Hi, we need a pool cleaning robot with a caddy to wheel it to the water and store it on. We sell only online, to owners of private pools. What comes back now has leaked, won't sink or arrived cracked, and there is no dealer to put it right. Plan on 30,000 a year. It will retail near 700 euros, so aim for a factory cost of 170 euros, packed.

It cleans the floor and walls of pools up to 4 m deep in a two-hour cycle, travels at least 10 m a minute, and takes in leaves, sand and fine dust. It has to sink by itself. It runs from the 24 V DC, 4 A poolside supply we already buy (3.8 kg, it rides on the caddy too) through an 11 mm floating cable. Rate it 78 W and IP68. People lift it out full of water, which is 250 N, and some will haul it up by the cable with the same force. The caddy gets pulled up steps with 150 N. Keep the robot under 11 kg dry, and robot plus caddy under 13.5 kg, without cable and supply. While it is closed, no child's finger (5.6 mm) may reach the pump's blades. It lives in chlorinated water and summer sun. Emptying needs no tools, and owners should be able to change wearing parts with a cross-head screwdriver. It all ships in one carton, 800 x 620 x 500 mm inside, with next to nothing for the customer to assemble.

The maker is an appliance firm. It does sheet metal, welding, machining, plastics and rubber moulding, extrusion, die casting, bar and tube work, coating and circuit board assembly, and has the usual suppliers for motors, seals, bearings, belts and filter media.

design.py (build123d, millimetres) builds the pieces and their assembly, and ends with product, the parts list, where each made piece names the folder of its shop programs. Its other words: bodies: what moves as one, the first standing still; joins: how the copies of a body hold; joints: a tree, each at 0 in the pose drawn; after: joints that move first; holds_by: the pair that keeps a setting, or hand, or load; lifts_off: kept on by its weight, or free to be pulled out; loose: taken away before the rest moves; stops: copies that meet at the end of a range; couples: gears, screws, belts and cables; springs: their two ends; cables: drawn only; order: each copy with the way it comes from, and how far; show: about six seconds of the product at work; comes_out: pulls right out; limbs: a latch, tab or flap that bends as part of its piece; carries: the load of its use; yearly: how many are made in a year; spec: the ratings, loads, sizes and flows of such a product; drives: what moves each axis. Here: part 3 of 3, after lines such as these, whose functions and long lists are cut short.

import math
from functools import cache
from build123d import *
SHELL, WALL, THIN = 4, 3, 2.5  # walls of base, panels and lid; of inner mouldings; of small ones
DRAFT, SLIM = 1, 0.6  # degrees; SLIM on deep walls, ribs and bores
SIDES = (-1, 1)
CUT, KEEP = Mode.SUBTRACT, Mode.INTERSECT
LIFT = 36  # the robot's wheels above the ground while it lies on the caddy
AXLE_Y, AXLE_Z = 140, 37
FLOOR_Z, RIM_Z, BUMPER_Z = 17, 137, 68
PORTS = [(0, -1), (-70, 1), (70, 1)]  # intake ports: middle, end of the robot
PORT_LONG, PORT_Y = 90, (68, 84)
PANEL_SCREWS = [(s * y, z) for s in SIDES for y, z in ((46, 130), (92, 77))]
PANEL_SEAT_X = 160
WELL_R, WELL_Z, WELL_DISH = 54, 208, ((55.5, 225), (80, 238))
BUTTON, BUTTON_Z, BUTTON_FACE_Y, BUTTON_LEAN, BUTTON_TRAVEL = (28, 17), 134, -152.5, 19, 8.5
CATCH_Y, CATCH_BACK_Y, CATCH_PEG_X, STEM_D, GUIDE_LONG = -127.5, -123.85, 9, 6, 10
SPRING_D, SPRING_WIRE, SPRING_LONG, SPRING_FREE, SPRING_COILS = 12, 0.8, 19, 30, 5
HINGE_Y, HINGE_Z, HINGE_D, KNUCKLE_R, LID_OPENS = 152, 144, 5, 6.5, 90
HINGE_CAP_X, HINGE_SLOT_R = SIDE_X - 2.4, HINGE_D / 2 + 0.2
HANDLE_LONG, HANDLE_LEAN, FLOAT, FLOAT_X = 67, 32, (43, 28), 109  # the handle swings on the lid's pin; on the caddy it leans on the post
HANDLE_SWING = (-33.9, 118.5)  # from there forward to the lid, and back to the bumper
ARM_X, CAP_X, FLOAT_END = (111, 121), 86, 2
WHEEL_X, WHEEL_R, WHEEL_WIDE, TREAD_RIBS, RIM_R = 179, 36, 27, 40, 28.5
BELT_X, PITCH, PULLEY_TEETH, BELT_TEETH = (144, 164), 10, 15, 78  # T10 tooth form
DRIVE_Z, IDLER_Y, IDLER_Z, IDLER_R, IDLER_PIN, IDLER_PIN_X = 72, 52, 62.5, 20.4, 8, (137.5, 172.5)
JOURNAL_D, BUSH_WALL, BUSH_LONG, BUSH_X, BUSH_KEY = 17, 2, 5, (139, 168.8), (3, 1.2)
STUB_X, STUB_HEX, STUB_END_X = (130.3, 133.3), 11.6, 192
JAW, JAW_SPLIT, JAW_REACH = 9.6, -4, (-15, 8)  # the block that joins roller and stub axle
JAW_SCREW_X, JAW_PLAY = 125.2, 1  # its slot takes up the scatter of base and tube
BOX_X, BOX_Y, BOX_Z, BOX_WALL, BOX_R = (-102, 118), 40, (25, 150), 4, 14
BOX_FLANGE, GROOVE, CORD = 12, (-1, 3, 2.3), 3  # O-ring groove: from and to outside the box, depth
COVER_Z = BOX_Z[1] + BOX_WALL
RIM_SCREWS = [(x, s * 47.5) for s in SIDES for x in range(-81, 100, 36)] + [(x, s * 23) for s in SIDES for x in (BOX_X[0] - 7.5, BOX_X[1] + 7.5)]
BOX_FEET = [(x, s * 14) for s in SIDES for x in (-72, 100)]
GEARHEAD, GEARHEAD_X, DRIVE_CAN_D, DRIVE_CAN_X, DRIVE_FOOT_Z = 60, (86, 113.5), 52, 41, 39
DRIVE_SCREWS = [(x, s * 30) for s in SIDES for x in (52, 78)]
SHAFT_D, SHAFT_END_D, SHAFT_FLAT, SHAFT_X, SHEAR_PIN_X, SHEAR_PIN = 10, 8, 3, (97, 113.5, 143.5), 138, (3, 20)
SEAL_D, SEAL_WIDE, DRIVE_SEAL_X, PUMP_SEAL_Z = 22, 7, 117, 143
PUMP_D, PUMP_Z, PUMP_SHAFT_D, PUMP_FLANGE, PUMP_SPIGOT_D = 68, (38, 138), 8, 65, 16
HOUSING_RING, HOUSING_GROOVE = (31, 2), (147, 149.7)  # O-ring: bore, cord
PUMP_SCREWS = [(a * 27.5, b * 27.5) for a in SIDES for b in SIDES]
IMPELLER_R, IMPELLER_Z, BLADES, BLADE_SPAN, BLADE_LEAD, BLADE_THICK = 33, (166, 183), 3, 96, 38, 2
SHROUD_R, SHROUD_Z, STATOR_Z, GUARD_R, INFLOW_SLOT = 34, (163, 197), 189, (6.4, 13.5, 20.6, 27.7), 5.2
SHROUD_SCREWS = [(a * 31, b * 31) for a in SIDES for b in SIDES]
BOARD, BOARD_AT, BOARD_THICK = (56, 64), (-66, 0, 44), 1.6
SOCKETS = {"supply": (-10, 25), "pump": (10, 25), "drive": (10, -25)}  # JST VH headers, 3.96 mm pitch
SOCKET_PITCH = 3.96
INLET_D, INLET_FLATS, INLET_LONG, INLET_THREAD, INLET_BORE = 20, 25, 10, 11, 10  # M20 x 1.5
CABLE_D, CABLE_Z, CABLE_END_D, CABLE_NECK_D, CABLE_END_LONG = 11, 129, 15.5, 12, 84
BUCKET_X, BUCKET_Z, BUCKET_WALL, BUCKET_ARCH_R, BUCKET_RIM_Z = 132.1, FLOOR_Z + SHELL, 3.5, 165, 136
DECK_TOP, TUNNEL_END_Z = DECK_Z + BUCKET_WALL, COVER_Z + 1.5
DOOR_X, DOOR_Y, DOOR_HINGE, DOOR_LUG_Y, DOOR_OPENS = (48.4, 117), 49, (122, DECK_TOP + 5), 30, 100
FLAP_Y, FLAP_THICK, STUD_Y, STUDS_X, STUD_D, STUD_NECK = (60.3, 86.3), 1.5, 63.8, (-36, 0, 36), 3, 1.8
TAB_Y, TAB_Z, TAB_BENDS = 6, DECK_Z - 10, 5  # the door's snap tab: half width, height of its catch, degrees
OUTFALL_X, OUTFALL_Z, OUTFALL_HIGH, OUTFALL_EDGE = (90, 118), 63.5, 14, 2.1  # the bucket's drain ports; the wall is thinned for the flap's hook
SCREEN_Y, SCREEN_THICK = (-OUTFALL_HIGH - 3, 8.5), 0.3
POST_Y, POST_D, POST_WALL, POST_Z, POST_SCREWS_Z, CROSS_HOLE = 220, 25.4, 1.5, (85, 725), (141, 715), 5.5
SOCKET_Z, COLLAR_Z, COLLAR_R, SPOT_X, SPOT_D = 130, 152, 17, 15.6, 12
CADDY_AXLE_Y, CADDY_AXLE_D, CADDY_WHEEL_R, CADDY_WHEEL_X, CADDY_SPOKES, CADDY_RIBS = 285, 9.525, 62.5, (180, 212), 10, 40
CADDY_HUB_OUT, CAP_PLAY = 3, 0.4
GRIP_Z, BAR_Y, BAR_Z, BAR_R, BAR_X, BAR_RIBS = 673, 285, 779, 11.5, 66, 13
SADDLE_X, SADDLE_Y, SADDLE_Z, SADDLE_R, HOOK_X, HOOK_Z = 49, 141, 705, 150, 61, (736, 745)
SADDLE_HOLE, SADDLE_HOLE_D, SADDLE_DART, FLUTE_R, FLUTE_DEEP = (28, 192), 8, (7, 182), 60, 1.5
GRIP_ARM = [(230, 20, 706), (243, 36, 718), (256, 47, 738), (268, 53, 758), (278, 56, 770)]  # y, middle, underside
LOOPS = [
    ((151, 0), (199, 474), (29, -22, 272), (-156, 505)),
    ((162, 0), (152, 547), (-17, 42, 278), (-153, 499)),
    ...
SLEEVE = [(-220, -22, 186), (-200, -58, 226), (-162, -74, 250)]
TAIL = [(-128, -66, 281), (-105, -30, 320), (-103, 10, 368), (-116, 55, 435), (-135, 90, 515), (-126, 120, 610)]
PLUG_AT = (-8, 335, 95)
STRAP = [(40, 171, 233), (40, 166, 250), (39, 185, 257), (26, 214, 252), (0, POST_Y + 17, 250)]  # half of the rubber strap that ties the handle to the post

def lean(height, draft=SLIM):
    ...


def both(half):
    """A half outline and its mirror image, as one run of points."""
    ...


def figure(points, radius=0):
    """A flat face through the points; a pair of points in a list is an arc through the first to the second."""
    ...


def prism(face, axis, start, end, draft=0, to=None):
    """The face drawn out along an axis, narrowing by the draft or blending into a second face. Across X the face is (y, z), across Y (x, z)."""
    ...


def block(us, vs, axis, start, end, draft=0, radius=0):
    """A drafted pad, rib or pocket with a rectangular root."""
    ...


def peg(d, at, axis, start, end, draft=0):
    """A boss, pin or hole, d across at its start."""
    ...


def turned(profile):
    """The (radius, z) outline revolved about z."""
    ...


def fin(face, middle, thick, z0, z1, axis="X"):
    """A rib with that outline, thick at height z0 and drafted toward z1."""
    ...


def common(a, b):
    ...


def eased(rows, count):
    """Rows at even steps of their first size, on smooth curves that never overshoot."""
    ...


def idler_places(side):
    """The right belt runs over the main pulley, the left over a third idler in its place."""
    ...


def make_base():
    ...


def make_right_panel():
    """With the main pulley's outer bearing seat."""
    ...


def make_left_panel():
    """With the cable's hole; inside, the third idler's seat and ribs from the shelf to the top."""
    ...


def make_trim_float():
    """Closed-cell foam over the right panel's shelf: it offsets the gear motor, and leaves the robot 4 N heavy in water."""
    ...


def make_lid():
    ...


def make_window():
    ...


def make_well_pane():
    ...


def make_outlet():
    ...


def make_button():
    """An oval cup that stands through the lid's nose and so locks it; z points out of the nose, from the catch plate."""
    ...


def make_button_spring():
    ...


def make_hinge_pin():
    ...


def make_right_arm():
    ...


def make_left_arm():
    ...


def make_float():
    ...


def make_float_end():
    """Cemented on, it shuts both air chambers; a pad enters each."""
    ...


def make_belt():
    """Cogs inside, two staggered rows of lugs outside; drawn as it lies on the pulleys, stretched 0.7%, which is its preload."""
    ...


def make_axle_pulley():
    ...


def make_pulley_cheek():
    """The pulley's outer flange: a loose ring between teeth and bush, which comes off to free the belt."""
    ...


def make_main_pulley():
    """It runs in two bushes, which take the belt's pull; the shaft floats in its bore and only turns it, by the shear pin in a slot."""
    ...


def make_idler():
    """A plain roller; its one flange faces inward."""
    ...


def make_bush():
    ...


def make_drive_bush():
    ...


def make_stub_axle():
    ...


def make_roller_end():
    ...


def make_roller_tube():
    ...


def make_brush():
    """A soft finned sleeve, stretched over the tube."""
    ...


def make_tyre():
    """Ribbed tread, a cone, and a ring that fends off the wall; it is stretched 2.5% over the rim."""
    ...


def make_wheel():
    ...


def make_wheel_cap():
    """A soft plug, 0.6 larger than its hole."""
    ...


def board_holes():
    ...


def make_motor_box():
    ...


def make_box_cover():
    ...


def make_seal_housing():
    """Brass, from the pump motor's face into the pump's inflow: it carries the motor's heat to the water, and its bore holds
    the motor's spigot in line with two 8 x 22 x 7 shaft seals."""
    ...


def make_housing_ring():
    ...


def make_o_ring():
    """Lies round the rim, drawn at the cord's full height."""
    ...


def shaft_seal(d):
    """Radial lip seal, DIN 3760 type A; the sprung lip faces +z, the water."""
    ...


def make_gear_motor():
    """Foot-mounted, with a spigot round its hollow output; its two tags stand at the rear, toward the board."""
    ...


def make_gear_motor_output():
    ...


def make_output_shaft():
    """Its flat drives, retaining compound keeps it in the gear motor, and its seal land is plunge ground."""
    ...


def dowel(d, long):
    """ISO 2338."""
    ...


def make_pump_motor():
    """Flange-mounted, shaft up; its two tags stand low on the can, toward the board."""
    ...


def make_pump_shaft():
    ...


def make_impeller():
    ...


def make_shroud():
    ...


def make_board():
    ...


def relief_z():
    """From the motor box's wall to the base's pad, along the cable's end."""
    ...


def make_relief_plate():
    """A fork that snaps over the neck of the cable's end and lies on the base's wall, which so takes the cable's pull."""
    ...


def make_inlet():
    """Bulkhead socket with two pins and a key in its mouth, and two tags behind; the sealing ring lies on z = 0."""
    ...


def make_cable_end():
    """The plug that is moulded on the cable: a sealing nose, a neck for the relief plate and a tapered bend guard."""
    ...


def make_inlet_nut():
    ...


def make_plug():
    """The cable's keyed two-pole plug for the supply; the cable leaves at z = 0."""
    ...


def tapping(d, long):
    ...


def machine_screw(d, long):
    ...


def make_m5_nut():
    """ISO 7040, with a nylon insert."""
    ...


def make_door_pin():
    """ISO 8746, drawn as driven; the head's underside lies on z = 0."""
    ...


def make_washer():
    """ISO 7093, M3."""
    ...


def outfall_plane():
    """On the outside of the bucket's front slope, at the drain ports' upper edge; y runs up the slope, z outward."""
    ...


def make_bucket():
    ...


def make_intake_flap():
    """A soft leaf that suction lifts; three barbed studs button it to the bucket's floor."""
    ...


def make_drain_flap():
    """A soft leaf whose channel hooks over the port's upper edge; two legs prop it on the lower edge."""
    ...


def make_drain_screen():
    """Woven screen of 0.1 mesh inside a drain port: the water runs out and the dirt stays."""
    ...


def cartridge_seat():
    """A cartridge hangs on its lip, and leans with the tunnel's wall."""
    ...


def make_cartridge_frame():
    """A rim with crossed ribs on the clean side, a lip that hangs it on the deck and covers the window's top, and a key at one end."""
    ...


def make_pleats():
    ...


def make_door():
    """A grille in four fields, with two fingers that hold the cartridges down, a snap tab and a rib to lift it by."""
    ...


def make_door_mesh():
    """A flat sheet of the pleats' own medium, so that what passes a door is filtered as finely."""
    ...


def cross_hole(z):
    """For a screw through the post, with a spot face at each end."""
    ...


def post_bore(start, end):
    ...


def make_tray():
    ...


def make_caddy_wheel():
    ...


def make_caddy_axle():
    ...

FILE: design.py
def push_on_cap(d, across, high):
    """A dome over a toothed spring washer, which bites on the rod."""
    r, bite = across / 2, d / 2 - 0.1
    dome = lambda inset: [(0.55 * r - inset / 2, 0.83 * high - inset), (0.1 * r, high - inset)]
    with BuildPart() as cap:
        add(turned([(r, 0), (r, 0.35 * high), dome(0), (0, high), (0, high - 0.4), dome(0.4)[1], [dome(0.4)[0], (r - 0.4, 0.33 * high)],
                    (r - 0.4, 0.5), (0.77 * r, 0.5), (bite, 1.5), (bite, 1), (0.76 * r, 0)]))
    return cap.part


def make_post():
    with BuildPart() as post:
        with BuildSketch(Plane.XY.offset(POST_Z[0])):
            Circle(POST_D / 2)
            Circle(POST_D / 2 - POST_WALL, mode=CUT)
        extrude(amount=POST_Z[1] - POST_Z[0])
        add([peg(CROSS_HOLE, (0, z), "X", -20, 20) for z in POST_SCREWS_Z], mode=CUT)
    return post.part


def saddle_z(x, drop=0):
    return SADDLE_Z + 3.5 - drop - SADDLE_R + math.sqrt(SADDLE_R ** 2 - x * x)


def grip_arm_sections():
    """Along an arm of the D-handle: y, middle, underside, and the height of its widest line, which climbs toward the bar."""
    return [(y, x, z, z + 1 + 1.4 * k) for k, (y, x, z) in enumerate(eased(GRIP_ARM, 9))]


def grip_arm(side, inset):
    """An arm of the D-handle, a channel that is open below; with an inset, the hollow in it."""
    wires = []
    for y, x, z, widest in grip_arm_sections():
        low, top = z - 2 * inset, z + 17 - 1.7 * inset
        flank_line = [(9.4 - inset, low), (8.8 - inset, top - 4)] if inset else [(9 - lean(widest - low, 2), low), (9, widest), (9 - lean(top - 4 - widest, 2), top - 4)]
        right, left = [[(side * x + s * half, height) for half, height in flank_line] for s in (1, -1)]
        wires.append((Plane.XZ.offset(-y).location * figure([*right, [(side * x, top), left[-1]], *left[-2::-1]])).outer_wire())
    return Solid.make_loft(wires)


@cache
def make_grip():
    bar, top = (BAR_Y, BAR_Z), POST_Z[1] + WALL
    arc = lambda x, drop: [(0, saddle_z(0, drop)), (x, saddle_z(x, drop))]
    band = lambda x: [(-x, saddle_z(x, 3.5)), arc(x, 3.5)]
    with BuildPart() as grip:
        # cable hook: an arched saddle between a fan-shaped lip and a low back
        add(prism(figure([*band(SADDLE_X), (SADDLE_X, saddle_z(SADDLE_X)), arc(-SADDLE_X, 0)]), "Y", SADDLE_Y, GRIP_ARM[0][0] + 1))
        lip = figure([*band(SADDLE_X + 0.5), (HOOK_X, HOOK_Z[0]), [(0, HOOK_Z[1]), (-HOOK_X, HOOK_Z[0])]])
        flute = lambda y, draft: peg(2 * FLUTE_R, (0, y + FLUTE_DEEP - FLUTE_R), "Z", SADDLE_Z - 10, HOOK_Z[1] + 1, draft)
        add([fin(lip, SADDLE_Y, 4, SADDLE_Z - 10, HOOK_Z[1] + 1, "Y"), common(flute(SADDLE_Y + 2, SLIM), prism(lip, "Y", SADDLE_Y, SADDLE_Y + 6))])
        add([flute(SADDLE_Y - 2, -SLIM), *(peg(SADDLE_HOLE_D, (s * SADDLE_HOLE[0], SADDLE_HOLE[1]), "Z", SADDLE_Z - 5, SADDLE_Z + 5, -DRAFT) for s in SIDES)], mode=CUT)
        add(prism(figure([(-SADDLE_DART[0], SADDLE_Y + 5), (SADDLE_DART[0], SADDLE_Y + 5), (0, SADDLE_DART[1])]), "Z", saddle_z(0, 1.2), saddle_z(0, -1)), mode=CUT)
        add(fin(figure([*band(34), (32, top - 3), (-32, top - 3)]), GRIP_ARM[0][0], 3.8, SADDLE_Z - 6, top, "Y"))
        add(fin(figure(both([(POST_D / 2 + 2, GRIP_Z + 15), (32, SADDLE_Z - 3), (30, SADDLE_Z - 0.2)])), POST_Y + 0.5, 3.6, SADDLE_Z + 1, GRIP_Z, "Y"))
        add(fin(figure([(SADDLE_Y + 6, SADDLE_Z + 1), (SADDLE_Y + 6, SADDLE_Z - 2), (POST_Y - 14, GRIP_Z + 18), (POST_Y - 14, SADDLE_Z + 1)]), 0, 3, SADDLE_Z + 2, GRIP_Z))
        # D-handle with a ribbed bar, hollow at both ends
        add([grip_arm(s, 0) for s in SIDES])
        with BuildPart(mode=Mode.PRIVATE) as hold:
            add([Pos(0, *bar) * Rot(0, s * 90, 0) * turned([(0, 38.6), (BAR_R, 39), (BAR_R, BAR_X), (0, BAR_X + 0.4)]) for s in SIDES])
            add([block((-40, 40), (BAR_Y - BAR_R + 1, BAR_Y + BAR_R - 1), "Z", BAR_Z - 1.4, BAR_Z + 1.4), *(block((-40, 40), (BAR_Y - 1.5, BAR_Y + 1.5), "Z", BAR_Z, BAR_Z + s * (BAR_R - 1), DRAFT) for s in SIDES)])
            disc = Rot(0, 90, 0) * turned([(0, -1.9), (BAR_R, -1.5), (BAR_R, 1.5), (0, 1.9)])
            with Locations((0, BAR_Y, BAR_Z)), GridLocations(5.8, 0, BAR_RIBS, 1):
                add(disc)
        add([common(grip_arm(s, WALL), block((-80, 80), (GRIP_ARM[0][0] + 2.2, BAR_Y - 10), "Z", 690, 800, DRAFT)) for s in SIDES], mode=CUT)
        add(hold.part)
        add([peg(2 * BAR_R - 6, bar, "X", s * (BAR_X + 1), s * 42, DRAFT) for s in SIDES], mode=CUT)
        # socket for the post
        add(Pos(0, POST_Y, 0) * turned([(0, GRIP_Z), (COLLAR_R - 0.8, GRIP_Z), (COLLAR_R - 0.3, SADDLE_Z + 1), (COLLAR_R - 0.8, top - 2), (COLLAR_R - 3, top), (0, top)]))
        add(post_bore(POST_Z[1], GRIP_Z - 1), mode=CUT)
        add(cross_hole(POST_SCREWS_Z[1]), mode=CUT)
    return grip.part


# ---------------------------------------------------------------- places

ROBOT = Pos(0, 0, LIFT)
CORNERS = [(side, y) for y in (-AXLE_Y, AXLE_Y) for side in SIDES]  # front left, front right, rear left, rear right
IDLERS = [(side, *at) for side in (1, -1) for at in idler_places(side)]


def up(x, y, z):
    """A point of the robot as it lies on the caddy."""
    return [x, y, z + LIFT]


def facing(at, way, x_dir=None):
    return Location(Plane(at, x_dir=x_dir, z_dir=way))


def on_axle(side, y, z=AXLE_Z, x=0, way=1, down=1):
    return facing(up(side * x, y, z), (side * way, 0, 0), (0, 0, -down))


def screws(piece, points, way):
    return [facing(up(*at), way) * piece for at in points]


def half_turn(side):
    return ROBOT * Rot(0, 0, 90 - 90 * side)


ON_BOX = facing(up(BOX_X[0] - lean(CABLE_Z - BOX_Z[0]), 0, CABLE_Z), (-1, 0, -lean(1)), (0, 1, 0))  # the inlet stands square on the drafted wall
ON_HANDLE = Pos(up(0, HINGE_Y, HINGE_Z)) * Rot(-HANDLE_LEAN, 0, 0)


if __name__ == "__main__":
    bush, stub, pulley, cheek, roller_end, tube = make_bush(), make_stub_axle(), make_axle_pulley(), make_pulley_cheek(), make_roller_end(), make_roller_tube()
    wheel, tyre, wheel_cap, idler, idler_pin, belt = make_wheel(), make_tyre(), make_wheel_cap(), make_idler(), dowel(IDLER_PIN, IDLER_PIN_X[1] - IDLER_PIN_X[0]), make_belt()
    drive_seal, pump_seal, pleats, mesh, door_pin = shaft_seal(SHAFT_D), shaft_seal(PUMP_SHAFT_D), make_pleats(), make_door_mesh(), make_door_pin()
    intake_flap, drain_flap, axle_cap, nut, cross_screw = make_intake_flap(), make_drain_flap(), push_on_cap(CADDY_AXLE_D, 19.5, 7.4), make_m5_nut(), machine_screw(5, 40)
    small_screw, motor_screw, long_screw = tapping(2.9, 9.5), tapping(3.5, 13), tapping(4.2, 22)
    on_catch = facing(up(0, CATCH_Y, BUTTON_Z), (0, -1, 0), (1, 0, 0))
    on_shaft = on_axle(1, 0, DRIVE_Z, down=-1)
    float_end, drain_screen = make_float_end(), make_drain_screen()
    on_float = lambda x, side: ON_HANDLE * facing((side * x, 0, HANDLE_LONG), (side, 0, 0), (0, 1, 0))
    on_outfall = lambda side: Pos(up(side * sum(OUTFALL_X) / 2, 0, 0)) * outfall_plane().location
    on_caddy_axle = lambda side, x: facing((side * x, CADDY_AXLE_Y, CADDY_WHEEL_R), (side, 0, 0), (0, 0, -1))
    assembly = Compound(children=[
        make_tray(),  # Tray-1
        on_caddy_axle(1, 0) * make_caddy_axle(),  # Caddy axle-1
        *[on_caddy_axle(s, sum(CADDY_WHEEL_X) / 2) * make_caddy_wheel() for s in SIDES],  # Caddy wheel
        *[on_caddy_axle(s, CADDY_WHEEL_X[1] + CADDY_HUB_OUT + CAP_PLAY) * axle_cap for s in SIDES],  # Axle cap
        Pos(0, POST_Y, 0) * make_post(),  # Post-1
        make_grip(),  # Grip-1
        *[facing((-SPOT_X, POST_Y, z), (-1, 0, 0)) * cross_screw for z in POST_SCREWS_Z],  # Cross screw
        *[facing((SPOT_X, POST_Y, z), (1, 0, 0)) * nut for z in POST_SCREWS_Z],  # Cross nut
        facing(PLUG_AT, (1, 0, 0), (0, 1, 0)) * make_plug(),  # Plug-1
        ROBOT * make_base(),  # Base-1
        half_turn(1) * make_right_panel(),  # Right panel-1
        half_turn(-1) * make_left_panel(),  # Left panel-1
        ROBOT * make_trim_float(),  # Trim float-1
        *screws(tapping(4.2, 16), [(-PANEL_SEAT_X - WALL, *at) for at in PANEL_SCREWS], (-1, 0, 0)),  # Panel screw
        *screws(tapping(4.2, 16), [(PANEL_SEAT_X + WALL, *at) for at in PANEL_SCREWS], (1, 0, 0)),  # Panel screw
        ROBOT * make_lid(),  # Lid-1
        ROBOT * make_window(),  # Window-1
        Pos(up(0, 0, WELL_Z)) * make_well_pane(),  # Well pane-1
        ROBOT * make_outlet(),  # Outlet-1
        facing(up(0, HINGE_Y, HINGE_Z), (1, 0, 0)) * make_hinge_pin(),  # Hinge pin-1
        *[facing(up(s * HINGE_CAP_X, HINGE_Y, HINGE_Z), (s, 0, 0)) * push_on_cap(HINGE_D, 11.5, 4.6) for s in SIDES],  # Hinge cap
        ON_HANDLE * make_right_arm(),  # Right arm-1
        ON_HANDLE * make_left_arm(),  # Left arm-1
        on_float(0, 1) * make_float(),  # Float-1
        *[on_float(FLOAT_X - FLOAT_END, s) * float_end for s in SIDES],  # Float end
        *[on_float(FLOAT_X + WALL, s) * long_screw for s in SIDES],  # Handle screw
        on_catch * make_button(),  # Button-1
        on_catch * make_button_spring(),  # Button spring-1
        facing(up(0, CATCH_BACK_Y, BUTTON_Z), (0, 1, 0)) * make_washer(),  # Button washer-1
        facing(up(0, CATCH_BACK_Y + 0.8, BUTTON_Z), (0, 1, 0)) * small_screw,  # Button screw-1
        *[on_axle(s, y, x=BUSH_X[0]) * bush for s, y in CORNERS],  # Bush
        *[on_axle(s, y, x=BUSH_X[1], way=-1) * bush for s, y in CORNERS],  # Bush
        on_axle(1, 0, DRIVE_Z, BUSH_X[1], way=-1) * bush,  # Bush-9
        on_axle(1, 0, DRIVE_Z, BUSH_X[0]) * make_drive_bush(),  # Drive bush-1
        *[on_axle(s, y) * stub for s, y in CORNERS],  # Stub axle
        *[on_axle(s, y) * pulley for s, y in CORNERS],  # Axle pulley
        *[on_axle(s, y) * cheek for s, y in CORNERS],  # Pulley cheek
        on_shaft * cheek,  # Pulley cheek-5
        *[on_axle(s, y) * roller_end for s, y in CORNERS],  # Roller end
        *[on_axle(1, y) * tube for y in (-AXLE_Y, AXLE_Y)],  # Roller tube
        on_axle(1, -AXLE_Y) * make_brush(),  # Brush-1
        *screws(long_screw, [(s * JAW_SCREW_X, y, AXLE_Z - JAW_REACH[1]) for s, y in CORNERS], (0, 0, -1)),  # Roller screw
        *[on_axle(s, y, x=WHEEL_X) * wheel for s, y in CORNERS],  # Wheel
        *[on_axle(s, y, x=WHEEL_X) * tyre for s, y in CORNERS],  # Tyre
        *[on_axle(s, y, x=STUB_END_X + 0.5 + WALL) * tapping(4.8, 19) for s, y in CORNERS],  # Wheel screw
        *[on_axle(s, y, x=WHEEL_X + WHEEL_WIDE - 3) * wheel_cap for s, y in CORNERS],  # Wheel cap
        *[ROBOT * Plane.YZ.offset(x).location * belt for x in (BELT_X[0], -BELT_X[1])],  # Belt
        *[on_axle(*at) * idler for at in IDLERS],  # Idler
        *[on_axle(*at, x=IDLER_PIN_X[0]) * idler_pin for at in IDLERS],  # Idler pin

        on_shaft * make_main_pulley(),  # Main pulley-1
        on_shaft * make_output_shaft(),  # Output shaft-1
        facing(up(SHEAR_PIN_X, -SHEAR_PIN[1] / 2, DRIVE_Z), (0, 1, 0)) * dowel(*SHEAR_PIN),  # Shear pin-1
        ROBOT * make_motor_box(),  # Motor box-1
        ROBOT * make_box_cover(),  # Box cover-1
        Pos(up(0, 0, BOX_Z[1] - (GROOVE[2] + CORD) / 2)) * make_o_ring(),  # O-ring-1
        *screws(tapping(3.5, 16), [(*at, COVER_Z) for at in RIM_SCREWS], (0, 0, 1)),  # Cover screw
        *screws(tapping(4.2, 13), [(*at, BOX_Z[0] - WALL) for at in BOX_FEET], (0, 0, -1)),  # Unit screw
        ROBOT * make_gear_motor(),  # Gear motor-1
        on_shaft * make_gear_motor_output(),  # Gear motor output-1
        *[on_axle(1, 0, DRIVE_Z, DRIVE_SEAL_X + k * SEAL_WIDE) * drive_seal for k in range(2)],  # Drive seal
        ROBOT * make_pump_motor(),  # Pump motor-1
        ROBOT * make_pump_shaft(),  # Pump shaft-1
        ROBOT * make_seal_housing(),  # Seal housing-1
        Pos(up(0, 0, sum(HOUSING_GROOVE) / 2)) * make_housing_ring(),  # Housing ring-1
        *[Pos(up(0, 0, PUMP_SEAL_Z + k * SEAL_WIDE)) * pump_seal for k in range(2)],  # Pump seal
        *screws(motor_screw, [(*at, DRIVE_Z - GEARHEAD / 2) for at in DRIVE_SCREWS], (0, 0, 1)),  # Motor screw
        *screws(motor_screw, [(*at, PUMP_Z[1] - WALL) for at in PUMP_SCREWS], (0, 0, -1)),  # Motor screw
        ROBOT * make_impeller(),  # Impeller-1
        Pos(up(0, 0, IMPELLER_Z[1])) * machine_screw(4, 12),  # Impeller screw-1
        ROBOT * make_shroud(),  # Shroud-1
        *screws(motor_screw, [(*at, SHROUD_Z[0] + WALL) for at in SHROUD_SCREWS], (0, 0, 1)),  # Shroud screw
        Pos(up(*BOARD_AT)) * make_board(),  # Board-1
        *screws(small_screw, [(*at, BOARD_AT[2] + BOARD_THICK) for at in board_holes()], (0, 0, 1)),  # Board screw
        ON_BOX * make_inlet(),  # Inlet-1
        ON_BOX * Pos(0, 0, -BOX_WALL) * Rot(180, 0, 0) * make_inlet_nut(),  # Inlet nut-1
        ON_BOX * make_cable_end(),  # Cable end-1
        ON_BOX * Pos(0, 0, relief_z() - WALL) * make_relief_plate(),  # Relief plate-1
        ROBOT * make_bucket(),  # Bucket-1
        *[half_turn(end) * Pos(end * x, 0, BUCKET_Z + BUCKET_WALL) * intake_flap for x, end in PORTS],  # Intake flap
        *[on_outfall(s) * drain_flap for s in SIDES],  # Drain flap
        *[on_outfall(s) * Pos(0, 0, -BUCKET_WALL - SCREEN_THICK) * drain_screen for s in SIDES],  # Drain screen
        *[half_turn(s) * cartridge_seat() * make_cartridge_frame() for s in SIDES],  # Cartridge frame
        *[half_turn(s) * cartridge_seat() * pleats for s in SIDES],  # Pleats
        *[half_turn(s) * make_door() for s in SIDES],  # Door
        *[half_turn(s) * Pos(0, 0, DECK_TOP - 0.5) * mesh for s in SIDES],  # Door mesh
        *[facing(up(s * DOOR_HINGE[0], end * (DOOR_LUG_Y + 1.96), DOOR_HINGE[1]), (0, end, 0)) * door_pin for s in SIDES for end in SIDES],  # Door pin
    ])


# ---------------------------------------------------------------- the product

def copies(name, *numbers):
    return [f"{name}-{n}" for n in numbers or (1,)]


def many(name, count):
    return copies(name, *range(1, count + 1))


def made(name, material, finish, **more):
    return {name: {"folder": name.lower().replace(" ", "_"), "material": material, "finish": finish, **more}}


def bought(name, what, material=None, finish=None, grams=None, **more):
    return {name: {"bought": what, **{k: v for k, v in dict(material=material, finish=finish, grams=grams).items() if v}, **more}}


def thread(male, d, pitch, start, end):
    return [{"male": male, "d": d, "pitch": pitch, "from": [0, 0, start], "to": [0, 0, end]}]


def run(stations):
    """A smooth cable way through (body, point) or (body, point, direction)."""
    way = []
    for k, (body, point, *given) in enumerate(stations):
        before, here, after = Vector(stations[max(k - 1, 0)][1]), Vector(point), Vector(stations[min(k + 1, len(stations) - 1)][1])
        along = Vector(given[0]) if given else sum((step.normalized() for step in (here - before, after - here) if step.length), Vector())
        way.append([body, [round(v, 1) for v in here], [round(v, 3) for v in along.normalized()]])
    return way


def coil():
    """The floating cable hung on the hook, clockwise from the front."""
    stations, shoulder = [], SADDLE_X + 3
    tops = [(y, SADDLE_Z + 3.8 + CABLE_D / 2 + 10 * layer) for (y, layer), *_ in LOOPS]
    sag = SADDLE_Z + 3.5 - saddle_z(shoulder)
    for k, (_, (right, right_z), (x, y, low), (left, left_z)) in enumerate(LOOPS):
        (y0, z0), (y1, z1) = tops[k], tops[min(k + 1, len(tops) - 1)]
        depth = lambda top_y, top_z, z: top_y + (y - top_y) * (top_z - z) / (top_z - low)
        half = lambda top_y, top_z, wide, wide_z: [(u, depth(top_y, top_z, z), z) for u, z in ((0.76 * wide, wide_z + 0.6 * (top_z - wide_z)), (wide, wide_z), (x + 0.72 * (wide - x), low + 0.29 * (wide_z - low)))]
        stations += [((-shoulder, y0, z0 - sag), (1, 0, 0.42)), ((0, y0, z0), (1, 0, 0)), ((shoulder, y0, z0 - sag), (1, 0, -0.42))]
        stations += [(p,) for p in half(y0, z0, right, right_z)] + [((x, y, low), (-1, 0, 0))]
        if k + 1 < len(LOOPS):
            stations += [(p,) for p in half(y1, z1, left, left_z)[::-1]]
    x, y, z = PLUG_AT
    stations += [((-66, 228, 358), (-0.6, 1, -0.2)), ((-40, 282, 336), (1, 0.3, -0.5)), ((0, 284, 272), (0, 0, -1)), ((-8, 294, 205),), ((x - 42, y - 8, z + 48), (-0.1, 0.3, -1)), ((x, y, z), (1, 0, 0))]
    return [("caddy", *s) for s in stations]


def socket_pin(name, pole):
    x, y = SOCKETS[name]
    return up(BOARD_AT[0] + x + pole * SOCKET_PITCH / 2, BOARD_AT[1] + y, BOARD_AT[2] + BOARD_THICK + 1)


def lead(pole, stations):
    return {"d": 2, "finish": "red plastic" if pole < 0 else "black plastic", "through": run([("chassis", *s) for s in stations])}


GREY, BLACK, ORANGE, LIGHT, WHITE = "#3c3f46 plastic", "#1b1d21 plastic", "#ee7a10 plastic", "#b4b8bf plastic", "#e6e6e0 plastic"
STAINLESS = dict(material="stainless steel 316", finish="stainless steel")
GEAR_MOTOR = "DC gear motor 22 V 14 W, 55 rpm, 1.2 N m, spur gearbox 55:1 with hollow output"
PUMP_MOTOR = "brushed DC motor 24 V 63 W, 2700 rpm, 0.15 N m, on two ball bearings"
INLET = "keyed two-pole underwater bulkhead socket M20 x 1.5, 30 V 10 A, nylon, IP68"
SEAL = "rotary shaft seal {} x 22 x 7, type A, nbr, for 1 bar, stainless spring, pair packed with grease"
X, Y, Z = [1, 0, 0], [0, 1, 0], [0, 0, 1]
LEFT, RIGHT, DOWN, FRONT = [-1, 0, 0], X, [0, 0, -1], [0, -1, 0]
OUTWARD = list(Plane(ON_BOX).z_dir)
DOORS = [(-1, 1, "left"), (1, 2, "right")]
UNLATCHED = {"unload": 200, "handle": HANDLE_SWING[1], "button": BUTTON_TRAVEL}


def axle(a, b, tube):
    return [c for name in ("Stub axle", "Axle pulley", "Pulley cheek", "Roller end", "Roller screw", "Wheel", "Tyre", "Wheel screw", "Wheel cap") for c in copies(name, a, b)] + copies("Roller tube", tube)


def put(names, way=None, travel=None, **more):
    return {"put": [names] if isinstance(names, str) else names, **({"from": way, "travel": travel} if way else {}), **more}


def led_in(names, *moves):
    """Put in by several straight moves, listed from its place outward."""
    return put(names, path=list(moves))


def group(name, *steps):
    return {"group": name, "steps": list(steps)}


def roller_steps(name, a, b, tube, brush=()):
    return [group(name, put(copies("Roller tube", tube)), *(put(c, RIGHT, 240) for c in brush), put(copies("Roller end", a), LEFT, 30), put(copies("Roller end", b), RIGHT, 30)),
            put("@" + name, DOWN, 80), put(copies("Roller screw", a, b), DOWN, 40)]


def side_steps(way, corners, idlers, belt, panel, panel_screws, driven=False):
    inward = [-v for v in way]
    pulleys, cheeks = copies("Axle pulley", *corners) + ["Main pulley-1"] * driven, copies("Pulley cheek", *corners) + ["Pulley cheek-5"] * driven
    pressed = copies("Bush", *(c + 4 for c in corners)) + ["Bush-9", "Trim float-1"] * driven
    return [put(copies("Idler pin", *idlers), way, 40), put(pulleys, way, 80), put(copies("Idler", *idlers), way, 50), put(belt, way, 60), put(cheeks, way, 50),
            group(panel.lower(), put(panel + "-1"), put(pressed, inward, 50)), put("@" + panel.lower(), way, 80), put(copies("Panel screw", *panel_screws), way, 50),
            *(step for c in corners for step in (group(f"wheel {c}", put(copies("Wheel", c)), put(copies("Tyre", c), way, 40)), put(f"@wheel {c}", way, 40))),
            put(copies("Wheel screw", *corners), way, 40), put(copies("Wheel cap", *corners), way, 20)]


product = {
    "name": "Pool cleaning robot with caddy",
    "yearly": 30000,
    "pieces": {
        **made("Tray", "PP", BLACK), **made("Caddy wheel", "PP", BLACK), **made("Grip", "PP-GF30", "#2c2f36 plastic"),
        **made("Caddy axle", "stainless steel 304", "stainless steel"), **made("Post", "aluminium 6063-T6", "#a9a9a4 anodised aluminium"),
        **bought("Axle cap", "push-on axle cap 3/8 in, domed, stainless spring clip", "stainless spring steel 301", "stainless steel", 2.3, flexible=True),
        **bought("Hinge cap", "push-on axle cap 5 mm, domed, stainless spring clip", "stainless spring steel 301", "stainless steel", 0.6, flexible=True),
        **bought("Cross screw", "ISO7045 M5x40", **STAINLESS), **bought("Cross nut", "ISO7040 M5", **STAINLESS),
        **bought("Plug", "keyed two-pole cable plug 30 V 10 A, IP67", "PA6", BLACK, 30),
        **made("Base", "ABS", GREY), **made("Right panel", "ABS", GREY), **made("Left panel", "ABS", GREY), **made("Trim float", "foam", "white foam"),
        **made("Lid", "ASA", ORANGE), **made("Outlet", "ASA", ORANGE), **made("Window", "PC", "#222a36 clear"), **made("Well pane", "PC", "#222a36 clear"),
        **made("Hinge pin", **STAINLESS), **made("Right arm", "ABS", GREY), **made("Left arm", "ABS", GREY), **made("Float", "ABS", GREY), **made("Float end", "ABS", GREY),
        **made("Button", "acetal (POM)", BLACK), **made("Button spring", "stainless steel 304", "stainless steel"),
        **bought("Button washer", "large washer ISO 7093 M3", grams=0.3, **STAINLESS),
        **made("Bush", "acetal (POM)", BLACK), **made("Drive bush", "acetal (POM)", BLACK), **made("Stub axle", "PA6-GF30", WHITE), **made("Axle pulley", "PBT-GF30", WHITE), **made("Pulley cheek", "PBT-GF30", WHITE),
        **made("Roller end", "ABS", WHITE), **made("Roller tube", "PVC", GREY), **made("Brush", "rubber EPDM", "#394046 rubber"),
        **made("Wheel", "ABS", LIGHT), **made("Tyre", "TPE", "#a4a8b0 rubber"), **made("Wheel cap", "TPE", LIGHT),
        **bought("Belt", "timing belt T10, 20 wide, endless, 780 long, 78 teeth, elastic polyurethane with lugged back", "TPU", "#b9b79f rubber", 90),
        **made("Idler", "acetal (POM)", WHITE), **bought("Idler pin", "ISO2338 8x35", **STAINLESS),
        **made("Main pulley", "PBT-GF30", WHITE), **made("Output shaft", **STAINLESS), **bought("Shear pin", "ISO2338 3x20", **STAINLESS),
        **made("Motor box", "PP", BLACK), **made("Box cover", "PP", BLACK), **made("Impeller", "PA6-GF30", BLACK), **made("Shroud", "ABS", WHITE),
        **bought("O-ring", "O-ring 182 x 3, NBR", "rubber NBR", "black rubber", 5),
        **made("Seal housing", "brass C360", "brass"), **bought("Housing ring", "ORING 31x2", "rubber NBR", "black rubber"),
        **bought("Gear motor", GEAR_MOTOR, "steel and zinc", "grey zinc steel", 940), **bought("Gear motor output", GEAR_MOTOR, "steel C45", "steel", 26),
        **bought("Pump motor", PUMP_MOTOR, "steel and zinc", "grey zinc steel", 1590),
        **bought("Pump shaft", PUMP_MOTOR, grams=55, threads=thread(False, 4, 0.7, IMPELLER_Z[1] - WALL, IMPELLER_Z[1] - WALL - 11), **STAINLESS),
        **bought("Drive seal", SEAL.format(SHAFT_D), "rubber NBR", "black rubber", 4.6),
        **bought("Pump seal", SEAL.format(PUMP_SHAFT_D), "rubber NBR", "black rubber", 4.9),
        **made("Board", "FR4", "green"), **made("Relief plate", "ABS", BLACK),
        **bought("Inlet", INLET, "PA6", BLACK, 11, threads=thread(True, INLET_D, 1.5, 0, -INLET_THREAD)),
        **bought("Inlet nut", INLET, "PA6", BLACK, 2, threads=thread(False, INLET_D, 1.5, 0, 6)),
        **bought("Cable end", "keyed two-pole underwater plug 30 V 10 A, IP68, moulded on the cable and its aramid strain cord, with bend guard", "TPU", "black rubber", 22),
        **made("Bucket", "ABS", "#55595f plastic"), **made("Cartridge frame", "ABS", BLACK), **made("Door", "ABS", "#55595f plastic"),
        **bought("Pleats", "pleated cellulose-polyester filter pack 250 x 123 x 12", "felt", "#e8e4d8 felt", 75),
        **bought("Door pin", "grooved pin 3 x 8, round head, stainless, ISO 8746", grams=0.6, **STAINLESS), **made("Door mesh", "felt", "#e8e4d8 felt"),
        **made("Intake flap", "TPE", "black rubber"), **made("Drain flap", "TPE", "black rubber"), **made("Drain screen", "fabric", "white fabric"),
        **{k: v for name, size in {"Panel": "4.2x16", "Handle": "4.2x22", "Roller": "4.2x22", "Unit": "4.2x13", "Wheel": "4.8x19", "Cover": "3.5x16", "Motor": "3.5x13", "Shroud": "3.5x13",
                                   "Board": "2.9x9.5", "Button": "2.9x9.5"}.items() for k, v in bought(name + " screw", "TAPPING " + size, **STAINLESS).items()},
        **bought("Impeller screw", "ISO7045 M4x12", **STAINLESS),
    },
    "bodies": {
        "caddy": ["Tray-1"],
        "left caddy wheel": ["Caddy wheel-1"], "right caddy wheel": ["Caddy wheel-2"],
        "chassis": [*(f"{name}-1" for name in ("Base", "Right panel", "Left panel", "Hinge pin", "Button spring", "Motor box", "Box cover", "O-ring", "Gear motor", "Pump motor", "Shroud", "Board", "Relief plate",
                                               "Trim float", "Drive bush", "Seal housing", "Housing ring", "Inlet", "Inlet nut", "Cable end")),
                    *(c for name, count in {"Hinge cap": 2, "Panel screw": 8, "Bush": 9, "Belt": 2, "Idler pin": 5, "Cover screw": len(RIM_SCREWS), "Unit screw": 4, "Drive seal": 2, "Pump seal": 2, "Motor screw": 8, "Shroud screw": 4, "Board screw": 4}.items() for c in many(name, count))],
        "drive": ["Gear motor output-1", "Output shaft-1", "Shear pin-1", "Main pulley-1", "Pulley cheek-5"],
        "front axle": [*axle(1, 2, 1), "Brush-1"], "rear axle": axle(3, 4, 2),
        **{f"idler {k}": copies("Idler", k) for k in range(1, 6)},
        "impeller": ["Pump shaft-1", "Impeller-1", "Impeller screw-1"],
        "button": ["Button-1", "Button washer-1", "Button screw-1"],
        "lid": ["Lid-1", "Window-1", "Well pane-1", "Outlet-1"],
        "handle": ["Right arm-1", "Left arm-1", "Float-1", *many("Float end", 2), *many("Handle screw", 2)],
        "bucket": ["Bucket-1", *many("Intake flap", 3), *many("Door pin", 4), *(c for name in ("Drain flap", "Drain screen", "Cartridge frame", "Pleats") for c in many(name, 2))],
        "left door": ["Door-1", "Door mesh-1"], "right door": ["Door-2", "Door mesh-2"],
    },
    "joins": [
        *(["Caddy axle-1", c, "press"] for c in many("Axle cap", 2)), ["Plug-1", "Tray-1", "rests"],
        ["Window-1", "Lid-1", "glue"], ["Well pane-1", "Lid-1", "glue"], ["Outlet-1", "Lid-1", "glue"], *(["Hinge pin-1", c, "press"] for c in many("Hinge cap", 2)),
        *([c, "Float-1", "glue"] for c in many("Float end", 2)),
        *(join for k in range(1, 5) for join in ([f"Roller end-{k}", f"Roller tube-{(k + 1) // 2}", "glue"], [f"Tyre-{k}", f"Wheel-{k}", "press"], [f"Wheel cap-{k}", f"Wheel-{k}", "press"])),
        ["Brush-1", "Roller tube-1", "press"], ["Shear pin-1", "Output shaft-1", "press"], ["Output shaft-1", "Gear motor output-1", "glue"],
        *([c, "Base-1", "press"] for c in many("Idler pin", 5)),
        *([c, "Left panel-1", "press"] for c in copies("Bush", 5, 7)), *([c, "Right panel-1", "press"] for c in copies("Bush", 6, 8, 9) + ["Trim float-1"]),
        ["Cable end-1", "Inlet-1", "press"], ["Relief plate-1", "Cable end-1", "snap"], *([c, "Bucket-1", "glue"] for c in many("Drain screen", 2)),
        *([c, "Motor box-1", "press"] for c in many("Drive seal", 2)), *([c, "Seal housing-1", "press"] for c in many("Pump seal", 2)),
        *([c, "Bucket-1", "press"] for c in many("Door pin", 4)), *([c, "Bucket-1", "snap"] for c in many("Intake flap", 3) + many("Drain flap", 2)),
        *(join for k in (1, 2) for join in ([f"Pleats-{k}", f"Cartridge frame-{k}", "glue"], [f"Door mesh-{k}", f"Door-{k}", "glue"], [f"Cartridge frame-{k}", "Bucket-1", "rests"])),
    ],
    "joints": [
        *({"name": f"{name} caddy wheel", "type": "hinge", "on": "caddy", "moves": f"{name} caddy wheel", "at": [s * sum(CADDY_WHEEL_X) / 2, CADDY_AXLE_Y, CADDY_WHEEL_R], "axis": X} for s, name in zip(SIDES, ("left", "right"))),
        {"name": "unload", "type": "slide", "on": "caddy", "moves": "chassis", "at": up(0, 0, FLOOR_Z), "axis": [0, -0.8, 0.6], "range": [0, 200], "loose": True},  # a hand lifts the robot off the tray
        {"name": "drive", "type": "hinge", "on": "chassis", "moves": "drive", "at": up(GEARHEAD_X[1], 0, DRIVE_Z), "axis": X},
        *({"name": name, "type": "hinge", "on": "chassis", "moves": name, "at": up(0, y, AXLE_Z), "axis": X} for name, y in (("front axle", -AXLE_Y), ("rear axle", AXLE_Y))),
        *({"name": f"idler {k}", "type": "hinge", "on": "chassis", "moves": f"idler {k}", "at": up(s * sum(BELT_X) / 2, y, z), "axis": X} for k, (s, y, z) in enumerate(IDLERS, 1)),
        {"name": "impeller", "type": "hinge", "on": "chassis", "moves": "impeller", "at": up(0, 0, PUMP_Z[1]), "axis": Z},
        {"name": "button", "type": "slide", "on": "chassis", "moves": "button", "at": up(0, CATCH_Y, BUTTON_Z), "axis": Y, "range": [0, BUTTON_TRAVEL]},
        {"name": "handle", "type": "hinge", "on": "chassis", "moves": "handle", "at": up(0, HINGE_Y, HINGE_Z), "axis": LEFT, "range": list(HANDLE_SWING), "holds_by": "posed", "after": {"unload": 200}},  # strapped to the post; untied it falls back, in water it floats up
        {"name": "lid", "type": "hinge", "on": "chassis", "moves": "lid", "at": up(0, HINGE_Y, HINGE_Z), "axis": LEFT, "range": [0, LID_OPENS], "after": UNLATCHED},
        {"name": "bucket", "type": "slide", "on": "chassis", "moves": "bucket", "at": up(0, 0, BUCKET_Z), "axis": Z, "range": [0, 190], "comes_out": True, "lifts_off": True, "after": {**UNLATCHED, "lid": LID_OPENS}},
        *({"name": f"{name} door", "type": "hinge", "on": "bucket", "moves": f"{name} door", "at": up(s * DOOR_HINGE[0], 0, DOOR_HINGE[1]), "axis": [0, s, 0], "range": [0, DOOR_OPENS],
           "after": {**UNLATCHED, "lid": LID_OPENS, f"{name} tab": TAB_BENDS}} for s, name in zip(SIDES, ("left", "right"))),
    ],
    "limbs": [
        *({"name": f"{name} tab", "of": f"Door-{k}", "box": [[DOOR_X[0] - 2, -7, TAB_Z - 5], [DOOR_X[0] + 2.5, 7, DECK_TOP - 0.6]], "at": up(s * (DOOR_X[0] + 0.7), 0, DECK_TOP - 0.6), "axis": [0, -s, 0],
           "range": [0, TAB_BENDS]} for s, k, name in DOORS),
        *({"name": f"intake {k}", "of": f"Intake flap-{k}", "box": [[-PORT_LONG, PORT_Y[0] - 1, -1], [PORT_LONG, FLAP_Y[1] + 1, 3]], "at": up(x, end * (PORT_Y[0] - 1), BUCKET_Z + BUCKET_WALL + FLAP_THICK), "axis": [end, 0, 0], "range": [0, 60]}
          for k, (x, end) in enumerate(PORTS, 1)),
        *({"name": f"drain {k}", "of": f"Drain flap-{k}", "box": [[-20, -18, -0.5], [20, -2.5, 2]], "at": up(*outfall_plane().from_local_coords((s * sum(OUTFALL_X) / 2, -2.5, 1.2))), "axis": LEFT, "range": [0, 25]} for s, k, _ in DOORS),
    ],
    "stops": [
        {"joint": "button", "at": 0, "between": ["Button washer-1", "Base-1"]}, {"joint": "button", "at": BUTTON_TRAVEL, "between": ["Button-1", "Base-1"]},
        {"joint": "lid", "at": 0, "between": ["Lid-1", "Base-1"]}, {"joint": "lid", "at": LID_OPENS, "between": ["Lid-1", "Base-1"]},
        {"joint": "handle", "at": HANDLE_SWING[0], "between": ["Float-1", "Lid-1"]}, {"joint": "handle", "at": HANDLE_SWING[1], "between": ["Right arm-1", "Base-1"]},
        {"joint": "bucket", "at": 0, "between": ["Bucket-1", "Base-1"]},
        *({"joint": f"{name} door", "at": at, "between": [f"Door-{k}", "Bucket-1"]} for _, k, name in DOORS for at in (0, DOOR_OPENS)),
    ],
    "couples": [  # the pulleys have 15 teeth each and turn exactly 1 to 1, and the belts run with them
        {"follows": "front axle", "drive": "drive", "between": ["Axle pulley-2", "Main pulley-1"], "belt": "Belt-1"},
        {"follows": "rear axle", "drive": "drive", "between": ["Axle pulley-4", "Main pulley-1"], "belt": "Belt-1"},
        *({"follows": f"idler {k}", "drive": "drive", "between": [f"Idler-{k}", "Main pulley-1"], "belt": "Belt-1", "crossed": True} for k in (1, 2)),
        *({"follows": f"idler {k}", "drive": name, "between": [f"Idler-{k}", f"Axle pulley-{n}"], "belt": "Belt-2", "crossed": k < 5} for k, name, n in ((3, "front axle", 1), (4, "rear axle", 3), (5, "front axle", 1))),
    ],
    "drives": [
        {"joint": "drive", "by": ["Gear motor-1", "Gear motor output-1"], "rated": 1.2, "peak": 2.4, "speed": 330, "brake": False},
        {"joint": "impeller", "by": ["Pump motor-1", "Pump shaft-1"], "rated": 0.15, "peak": 0.22, "speed": 16200, "brake": False},
    ],
    "springs": [{"copy": "Button spring-1", "from": ["chassis", up(0, CATCH_Y, BUTTON_Z)], "to": ["button", up(0, CATCH_Y - SPRING_LONG, BUTTON_Z)]}],
    # Rails: 24 V DC, 4 A from the pool-side supply (its switch is the only stop; left out), by plug, floating cable, cable end and inlet to socket J1 and a 5 A fuse;
    #   5 V, 50 mA from the board's regulator for the processor (which reads the box's temperature), the comparator and the tilt switch that senses walls.
    # Pump motor, 24 V 2.62 A: low-side MOSFET with PWM soft start, freewheel diode and shunt, socket J2, two 0.75 mm2 leads.
    # Gear motor, 22 V 0.63 A: H-bridge limited to 1.25 A, with shunt, socket J3, two 0.75 mm2 leads. There are no brakes, encoders or fans.
    # The comparator chops the pump so that both motors together stay under 3.85 A: that is the pump's peak, and it gives way when the drive stalls.
    "cables": [
        {"d": CABLE_D, "finish": "black rubber", "through": run([("chassis", (ON_BOX * Pos(0, 0, CABLE_END_LONG)).position, LEFT), *(("chassis", p) for p in SLEEVE[:-1]), ("chassis", SLEEVE[-1], (1, 0, 0.7))])},
        {"d": CABLE_D, "finish": "#8b8d90 rubber", "through": run([("chassis", SLEEVE[-1], (1, 0, 0.7)), *(("caddy", p) for p in TAIL), *coil()])},
        {"d": 6, "finish": "black rubber", "through": run([("caddy", (s * x, y, z)) for s in SIDES for x, y, z in STRAP[::-s] if s < 0 or x])},  # a strap, which carries no current
        *(lead(pole, [((ON_BOX * Pos(2.2 * pole, 0, -INLET_THREAD - 3)).position, X), (up(-76 + 2 * pole, 14, 105), (0, 0.4, -1)), (socket_pin("supply", pole), DOWN)]) for pole in SIDES),
        *(lead(pole, [(socket_pin("pump", pole), Z), (up(-56 + 2 * pole, 25, 126), Z), (up(-56 + 2 * pole, 16.5 + pole, 137), FRONT), (up(-56 + 2 * pole, 8.5 + 2.5 * pole, 126), DOWN), (up(-54 + 2 * pole, 8.5 + 2.5 * pole, 84), DOWN),
                      (up(-PUMP_D / 2 - 3, 8.5 + 2.5 * pole, PUMP_Z[0] + 30), X)]) for pole in SIDES),  # a loop lets the cover lift out with the pump motor
        *(lead(pole, [(socket_pin("drive", pole), Z), (up(-45, -23 + 2.5 * pole, 68), X), (up(-33, -23 + 2.5 * pole, 50), DOWN), (up(-20, -22 + 2.5 * pole, 33.5), X), (up(22, -22 + 2.5 * pole, 33.5), X),
                      (up(34.5, -19 + 2.5 * pole, 46), Z), (up(DRIVE_CAN_X - 4, -17.5 + 2.5 * pole, DRIVE_Z + 12), (0.4, 0, 1))]) for pole in SIDES),
    ],
    "order": [
        put("Tray-1"), put("Caddy axle-1", LEFT, 450), put("Caddy wheel-1", LEFT, 60), put("Caddy wheel-2", RIGHT, 60), put("Axle cap-1", LEFT, 20), put("Axle cap-2", RIGHT, 20),
        put("Post-1", Z, 90), put("Cross screw-1", LEFT, 50), put("Cross nut-1", RIGHT, 20), put("Grip-1", Z, 70), put("Cross screw-2", LEFT, 50), put("Cross nut-2", RIGHT, 20),
        group("robot", put("Base-1"), put(copies("Bush", 1, 3), LEFT, 20), put([*copies("Bush", 2, 4), "Drive bush-1"], RIGHT, 20),
              put("Button spring-1", FRONT, 30), put("Button-1", FRONT, 40), group("button screw", put("Button screw-1"), put("Button washer-1", FRONT, 15)), put("@button screw", Y, 20),
              group("motor unit", put("Motor box-1"),
                    group("drive", put(["Gear motor-1", "Gear motor output-1"]), put("Output shaft-1", RIGHT, 30)), led_in("@drive", [-31, 0, 0], [0, 0, 130]), put(many("Motor screw", 4), Z, 130),
                    put("Drive seal-1", RIGHT, 40), put("Drive seal-2", RIGHT, 40), put("Shear pin-1", Y, 30), put("Board-1", Z, 120), put(many("Board screw", 4), Z, 120),
                    put("Inlet-1", OUTWARD, 30), put("Inlet nut-1", RIGHT, 20), put("O-ring-1", Z, 20),
                    group("pump", put("Box cover-1"),
                          group("seal housing", put("Seal housing-1"), put("Pump seal-1", Z, 30), put("Pump seal-2", Z, 30), put("Housing ring-1", Z, 20)), put("@seal housing", DOWN, 30),
                          put(["Pump motor-1", "Pump shaft-1"], DOWN, 60), put(copies("Motor screw", 5, 6, 7, 8), DOWN, 120)),
                    put("@pump", Z, 130), put(many("Cover screw", len(RIM_SCREWS)), Z, 30), put("Impeller-1", Z, 30), put("Impeller screw-1", Z, 30), put("Shroud-1", Z, 40), put(many("Shroud screw", 4), Z, 50)),
              led_in("@motor unit", [-14, 0, 0], [0, 0, 160]), put(many("Unit screw", 4), DOWN, 30),
              put(copies("Stub axle", 1, 3), RIGHT, 80), put(copies("Stub axle", 2, 4), LEFT, 80),
              *roller_steps("brush", 1, 2, 1, ["Brush-1"]), *roller_steps("rear roller", 3, 4, 2),
              *side_steps(RIGHT, (2, 4), (1, 2), "Belt-1", "Right panel", (5, 6, 7, 8), driven=True),
              *side_steps(LEFT, (1, 3), (3, 4, 5), "Belt-2", "Left panel", (1, 2, 3, 4)),
              put("Cable end-1", OUTWARD, 100), put("Relief plate-1", Z, 50),
              group("filter", put("Bucket-1"), put(many("Intake flap", 3), Z, 190), put(many("Drain flap", 2), list(outfall_plane().z_dir), 30), led_in(many("Drain screen", 2), [0, 6, 10], [0, 0, 120]),
                    *(step for k, way in ((1, FRONT), (2, Y)) for step in (group(f"cartridge {k}", put(copies("Cartridge frame", k)), put(copies("Pleats", k), way, 30)), put(f"@cartridge {k}", Z, 150))),
                    *(step for k in (1, 2) for step in (group(f"door {k}", put(copies("Door", k)), put(copies("Door mesh", k), DOWN, 20)), put(f"@door {k}", Z, 30), put(copies("Door pin", 2 * k - 1), FRONT, 20), put(copies("Door pin", 2 * k), Y, 20)))),
              put("@filter", Z, 190),
              group("top", put("Lid-1"), put("Window-1", Z, 30), put("Well pane-1", Z, 30), put("Outlet-1", Z, 40)),
              put("@top", Z, 110, aside={c: [0, BUTTON_TRAVEL, 0] for c in ("Button-1", "Button washer-1", "Button screw-1")}),
              group("handle", put("Float-1"), put("Float end-1", LEFT, 20), put("Float end-2", RIGHT, 20),
                    put("Right arm-1", RIGHT, 50), put("Left arm-1", LEFT, 50), put("Handle screw-1", LEFT, 30), put("Handle screw-2", RIGHT, 30)),
              put("@handle", [0, 0.6, 0.8], 60), put("Hinge pin-1", RIGHT, 300),
              put("Hinge cap-1", LEFT, 40), put("Hinge cap-2", RIGHT, 40)),
        put("@robot", Z, 120), put("Plug-1", Z, 30),
    ],
    "show": [
        {"move": {"unload": 200}, "seconds": 0.8},
        {"move": {"handle": -HANDLE_LEAN}, "seconds": 0.3},
        {"move": {"drive": 660, "impeller": 2880}, "seconds": 2, "steady": True},
        {"move": {"drive": 330, "impeller": 4320}, "seconds": 1, "steady": True},
        {"move": {"handle": HANDLE_SWING[1], "button": BUTTON_TRAVEL}, "seconds": 0.5}, {"move": {"lid": LID_OPENS}, "seconds": 0.7},
        {"move": {"bucket": 150}, "seconds": 0.7},
        {"move": {"left tab": TAB_BENDS, "right tab": TAB_BENDS}, "seconds": 0.1}, {"move": {"left door": DOOR_OPENS, "right door": DOOR_OPENS}, "seconds": 0.6},
    ],
    "carries": [{"on": ["Tray-1"], "newtons": 133}],
    "spec": {
        "grams": 11850, "volts": 24, "watts": 78, "ip": 68,  # robot 9.75 kg; the caddy's 2.1 kg is an estimate
        "loads": [
            {"on": "Float-1", "newtons": 250, "way": list(Plane(ON_HANDLE).z_dir), "at": list((ON_HANDLE * Pos(0, 0, HANDLE_LONG)).position)},  # lifted out full of water; the arms swing into line
            {"on": "Grip-1", "newtons": 150, "way": Z, "at": [0, BAR_Y, BAR_Z]},  # pulled up a step
            {"on": "Cable end-1", "newtons": 250, "way": OUTWARD, "at": list((ON_BOX * Pos(0, 0, CABLE_END_LONG)).position)},  # hauled up by the cable
            {"joint": "drive", "newton_metres": 2.4},  # stalled
        ],
    },
}
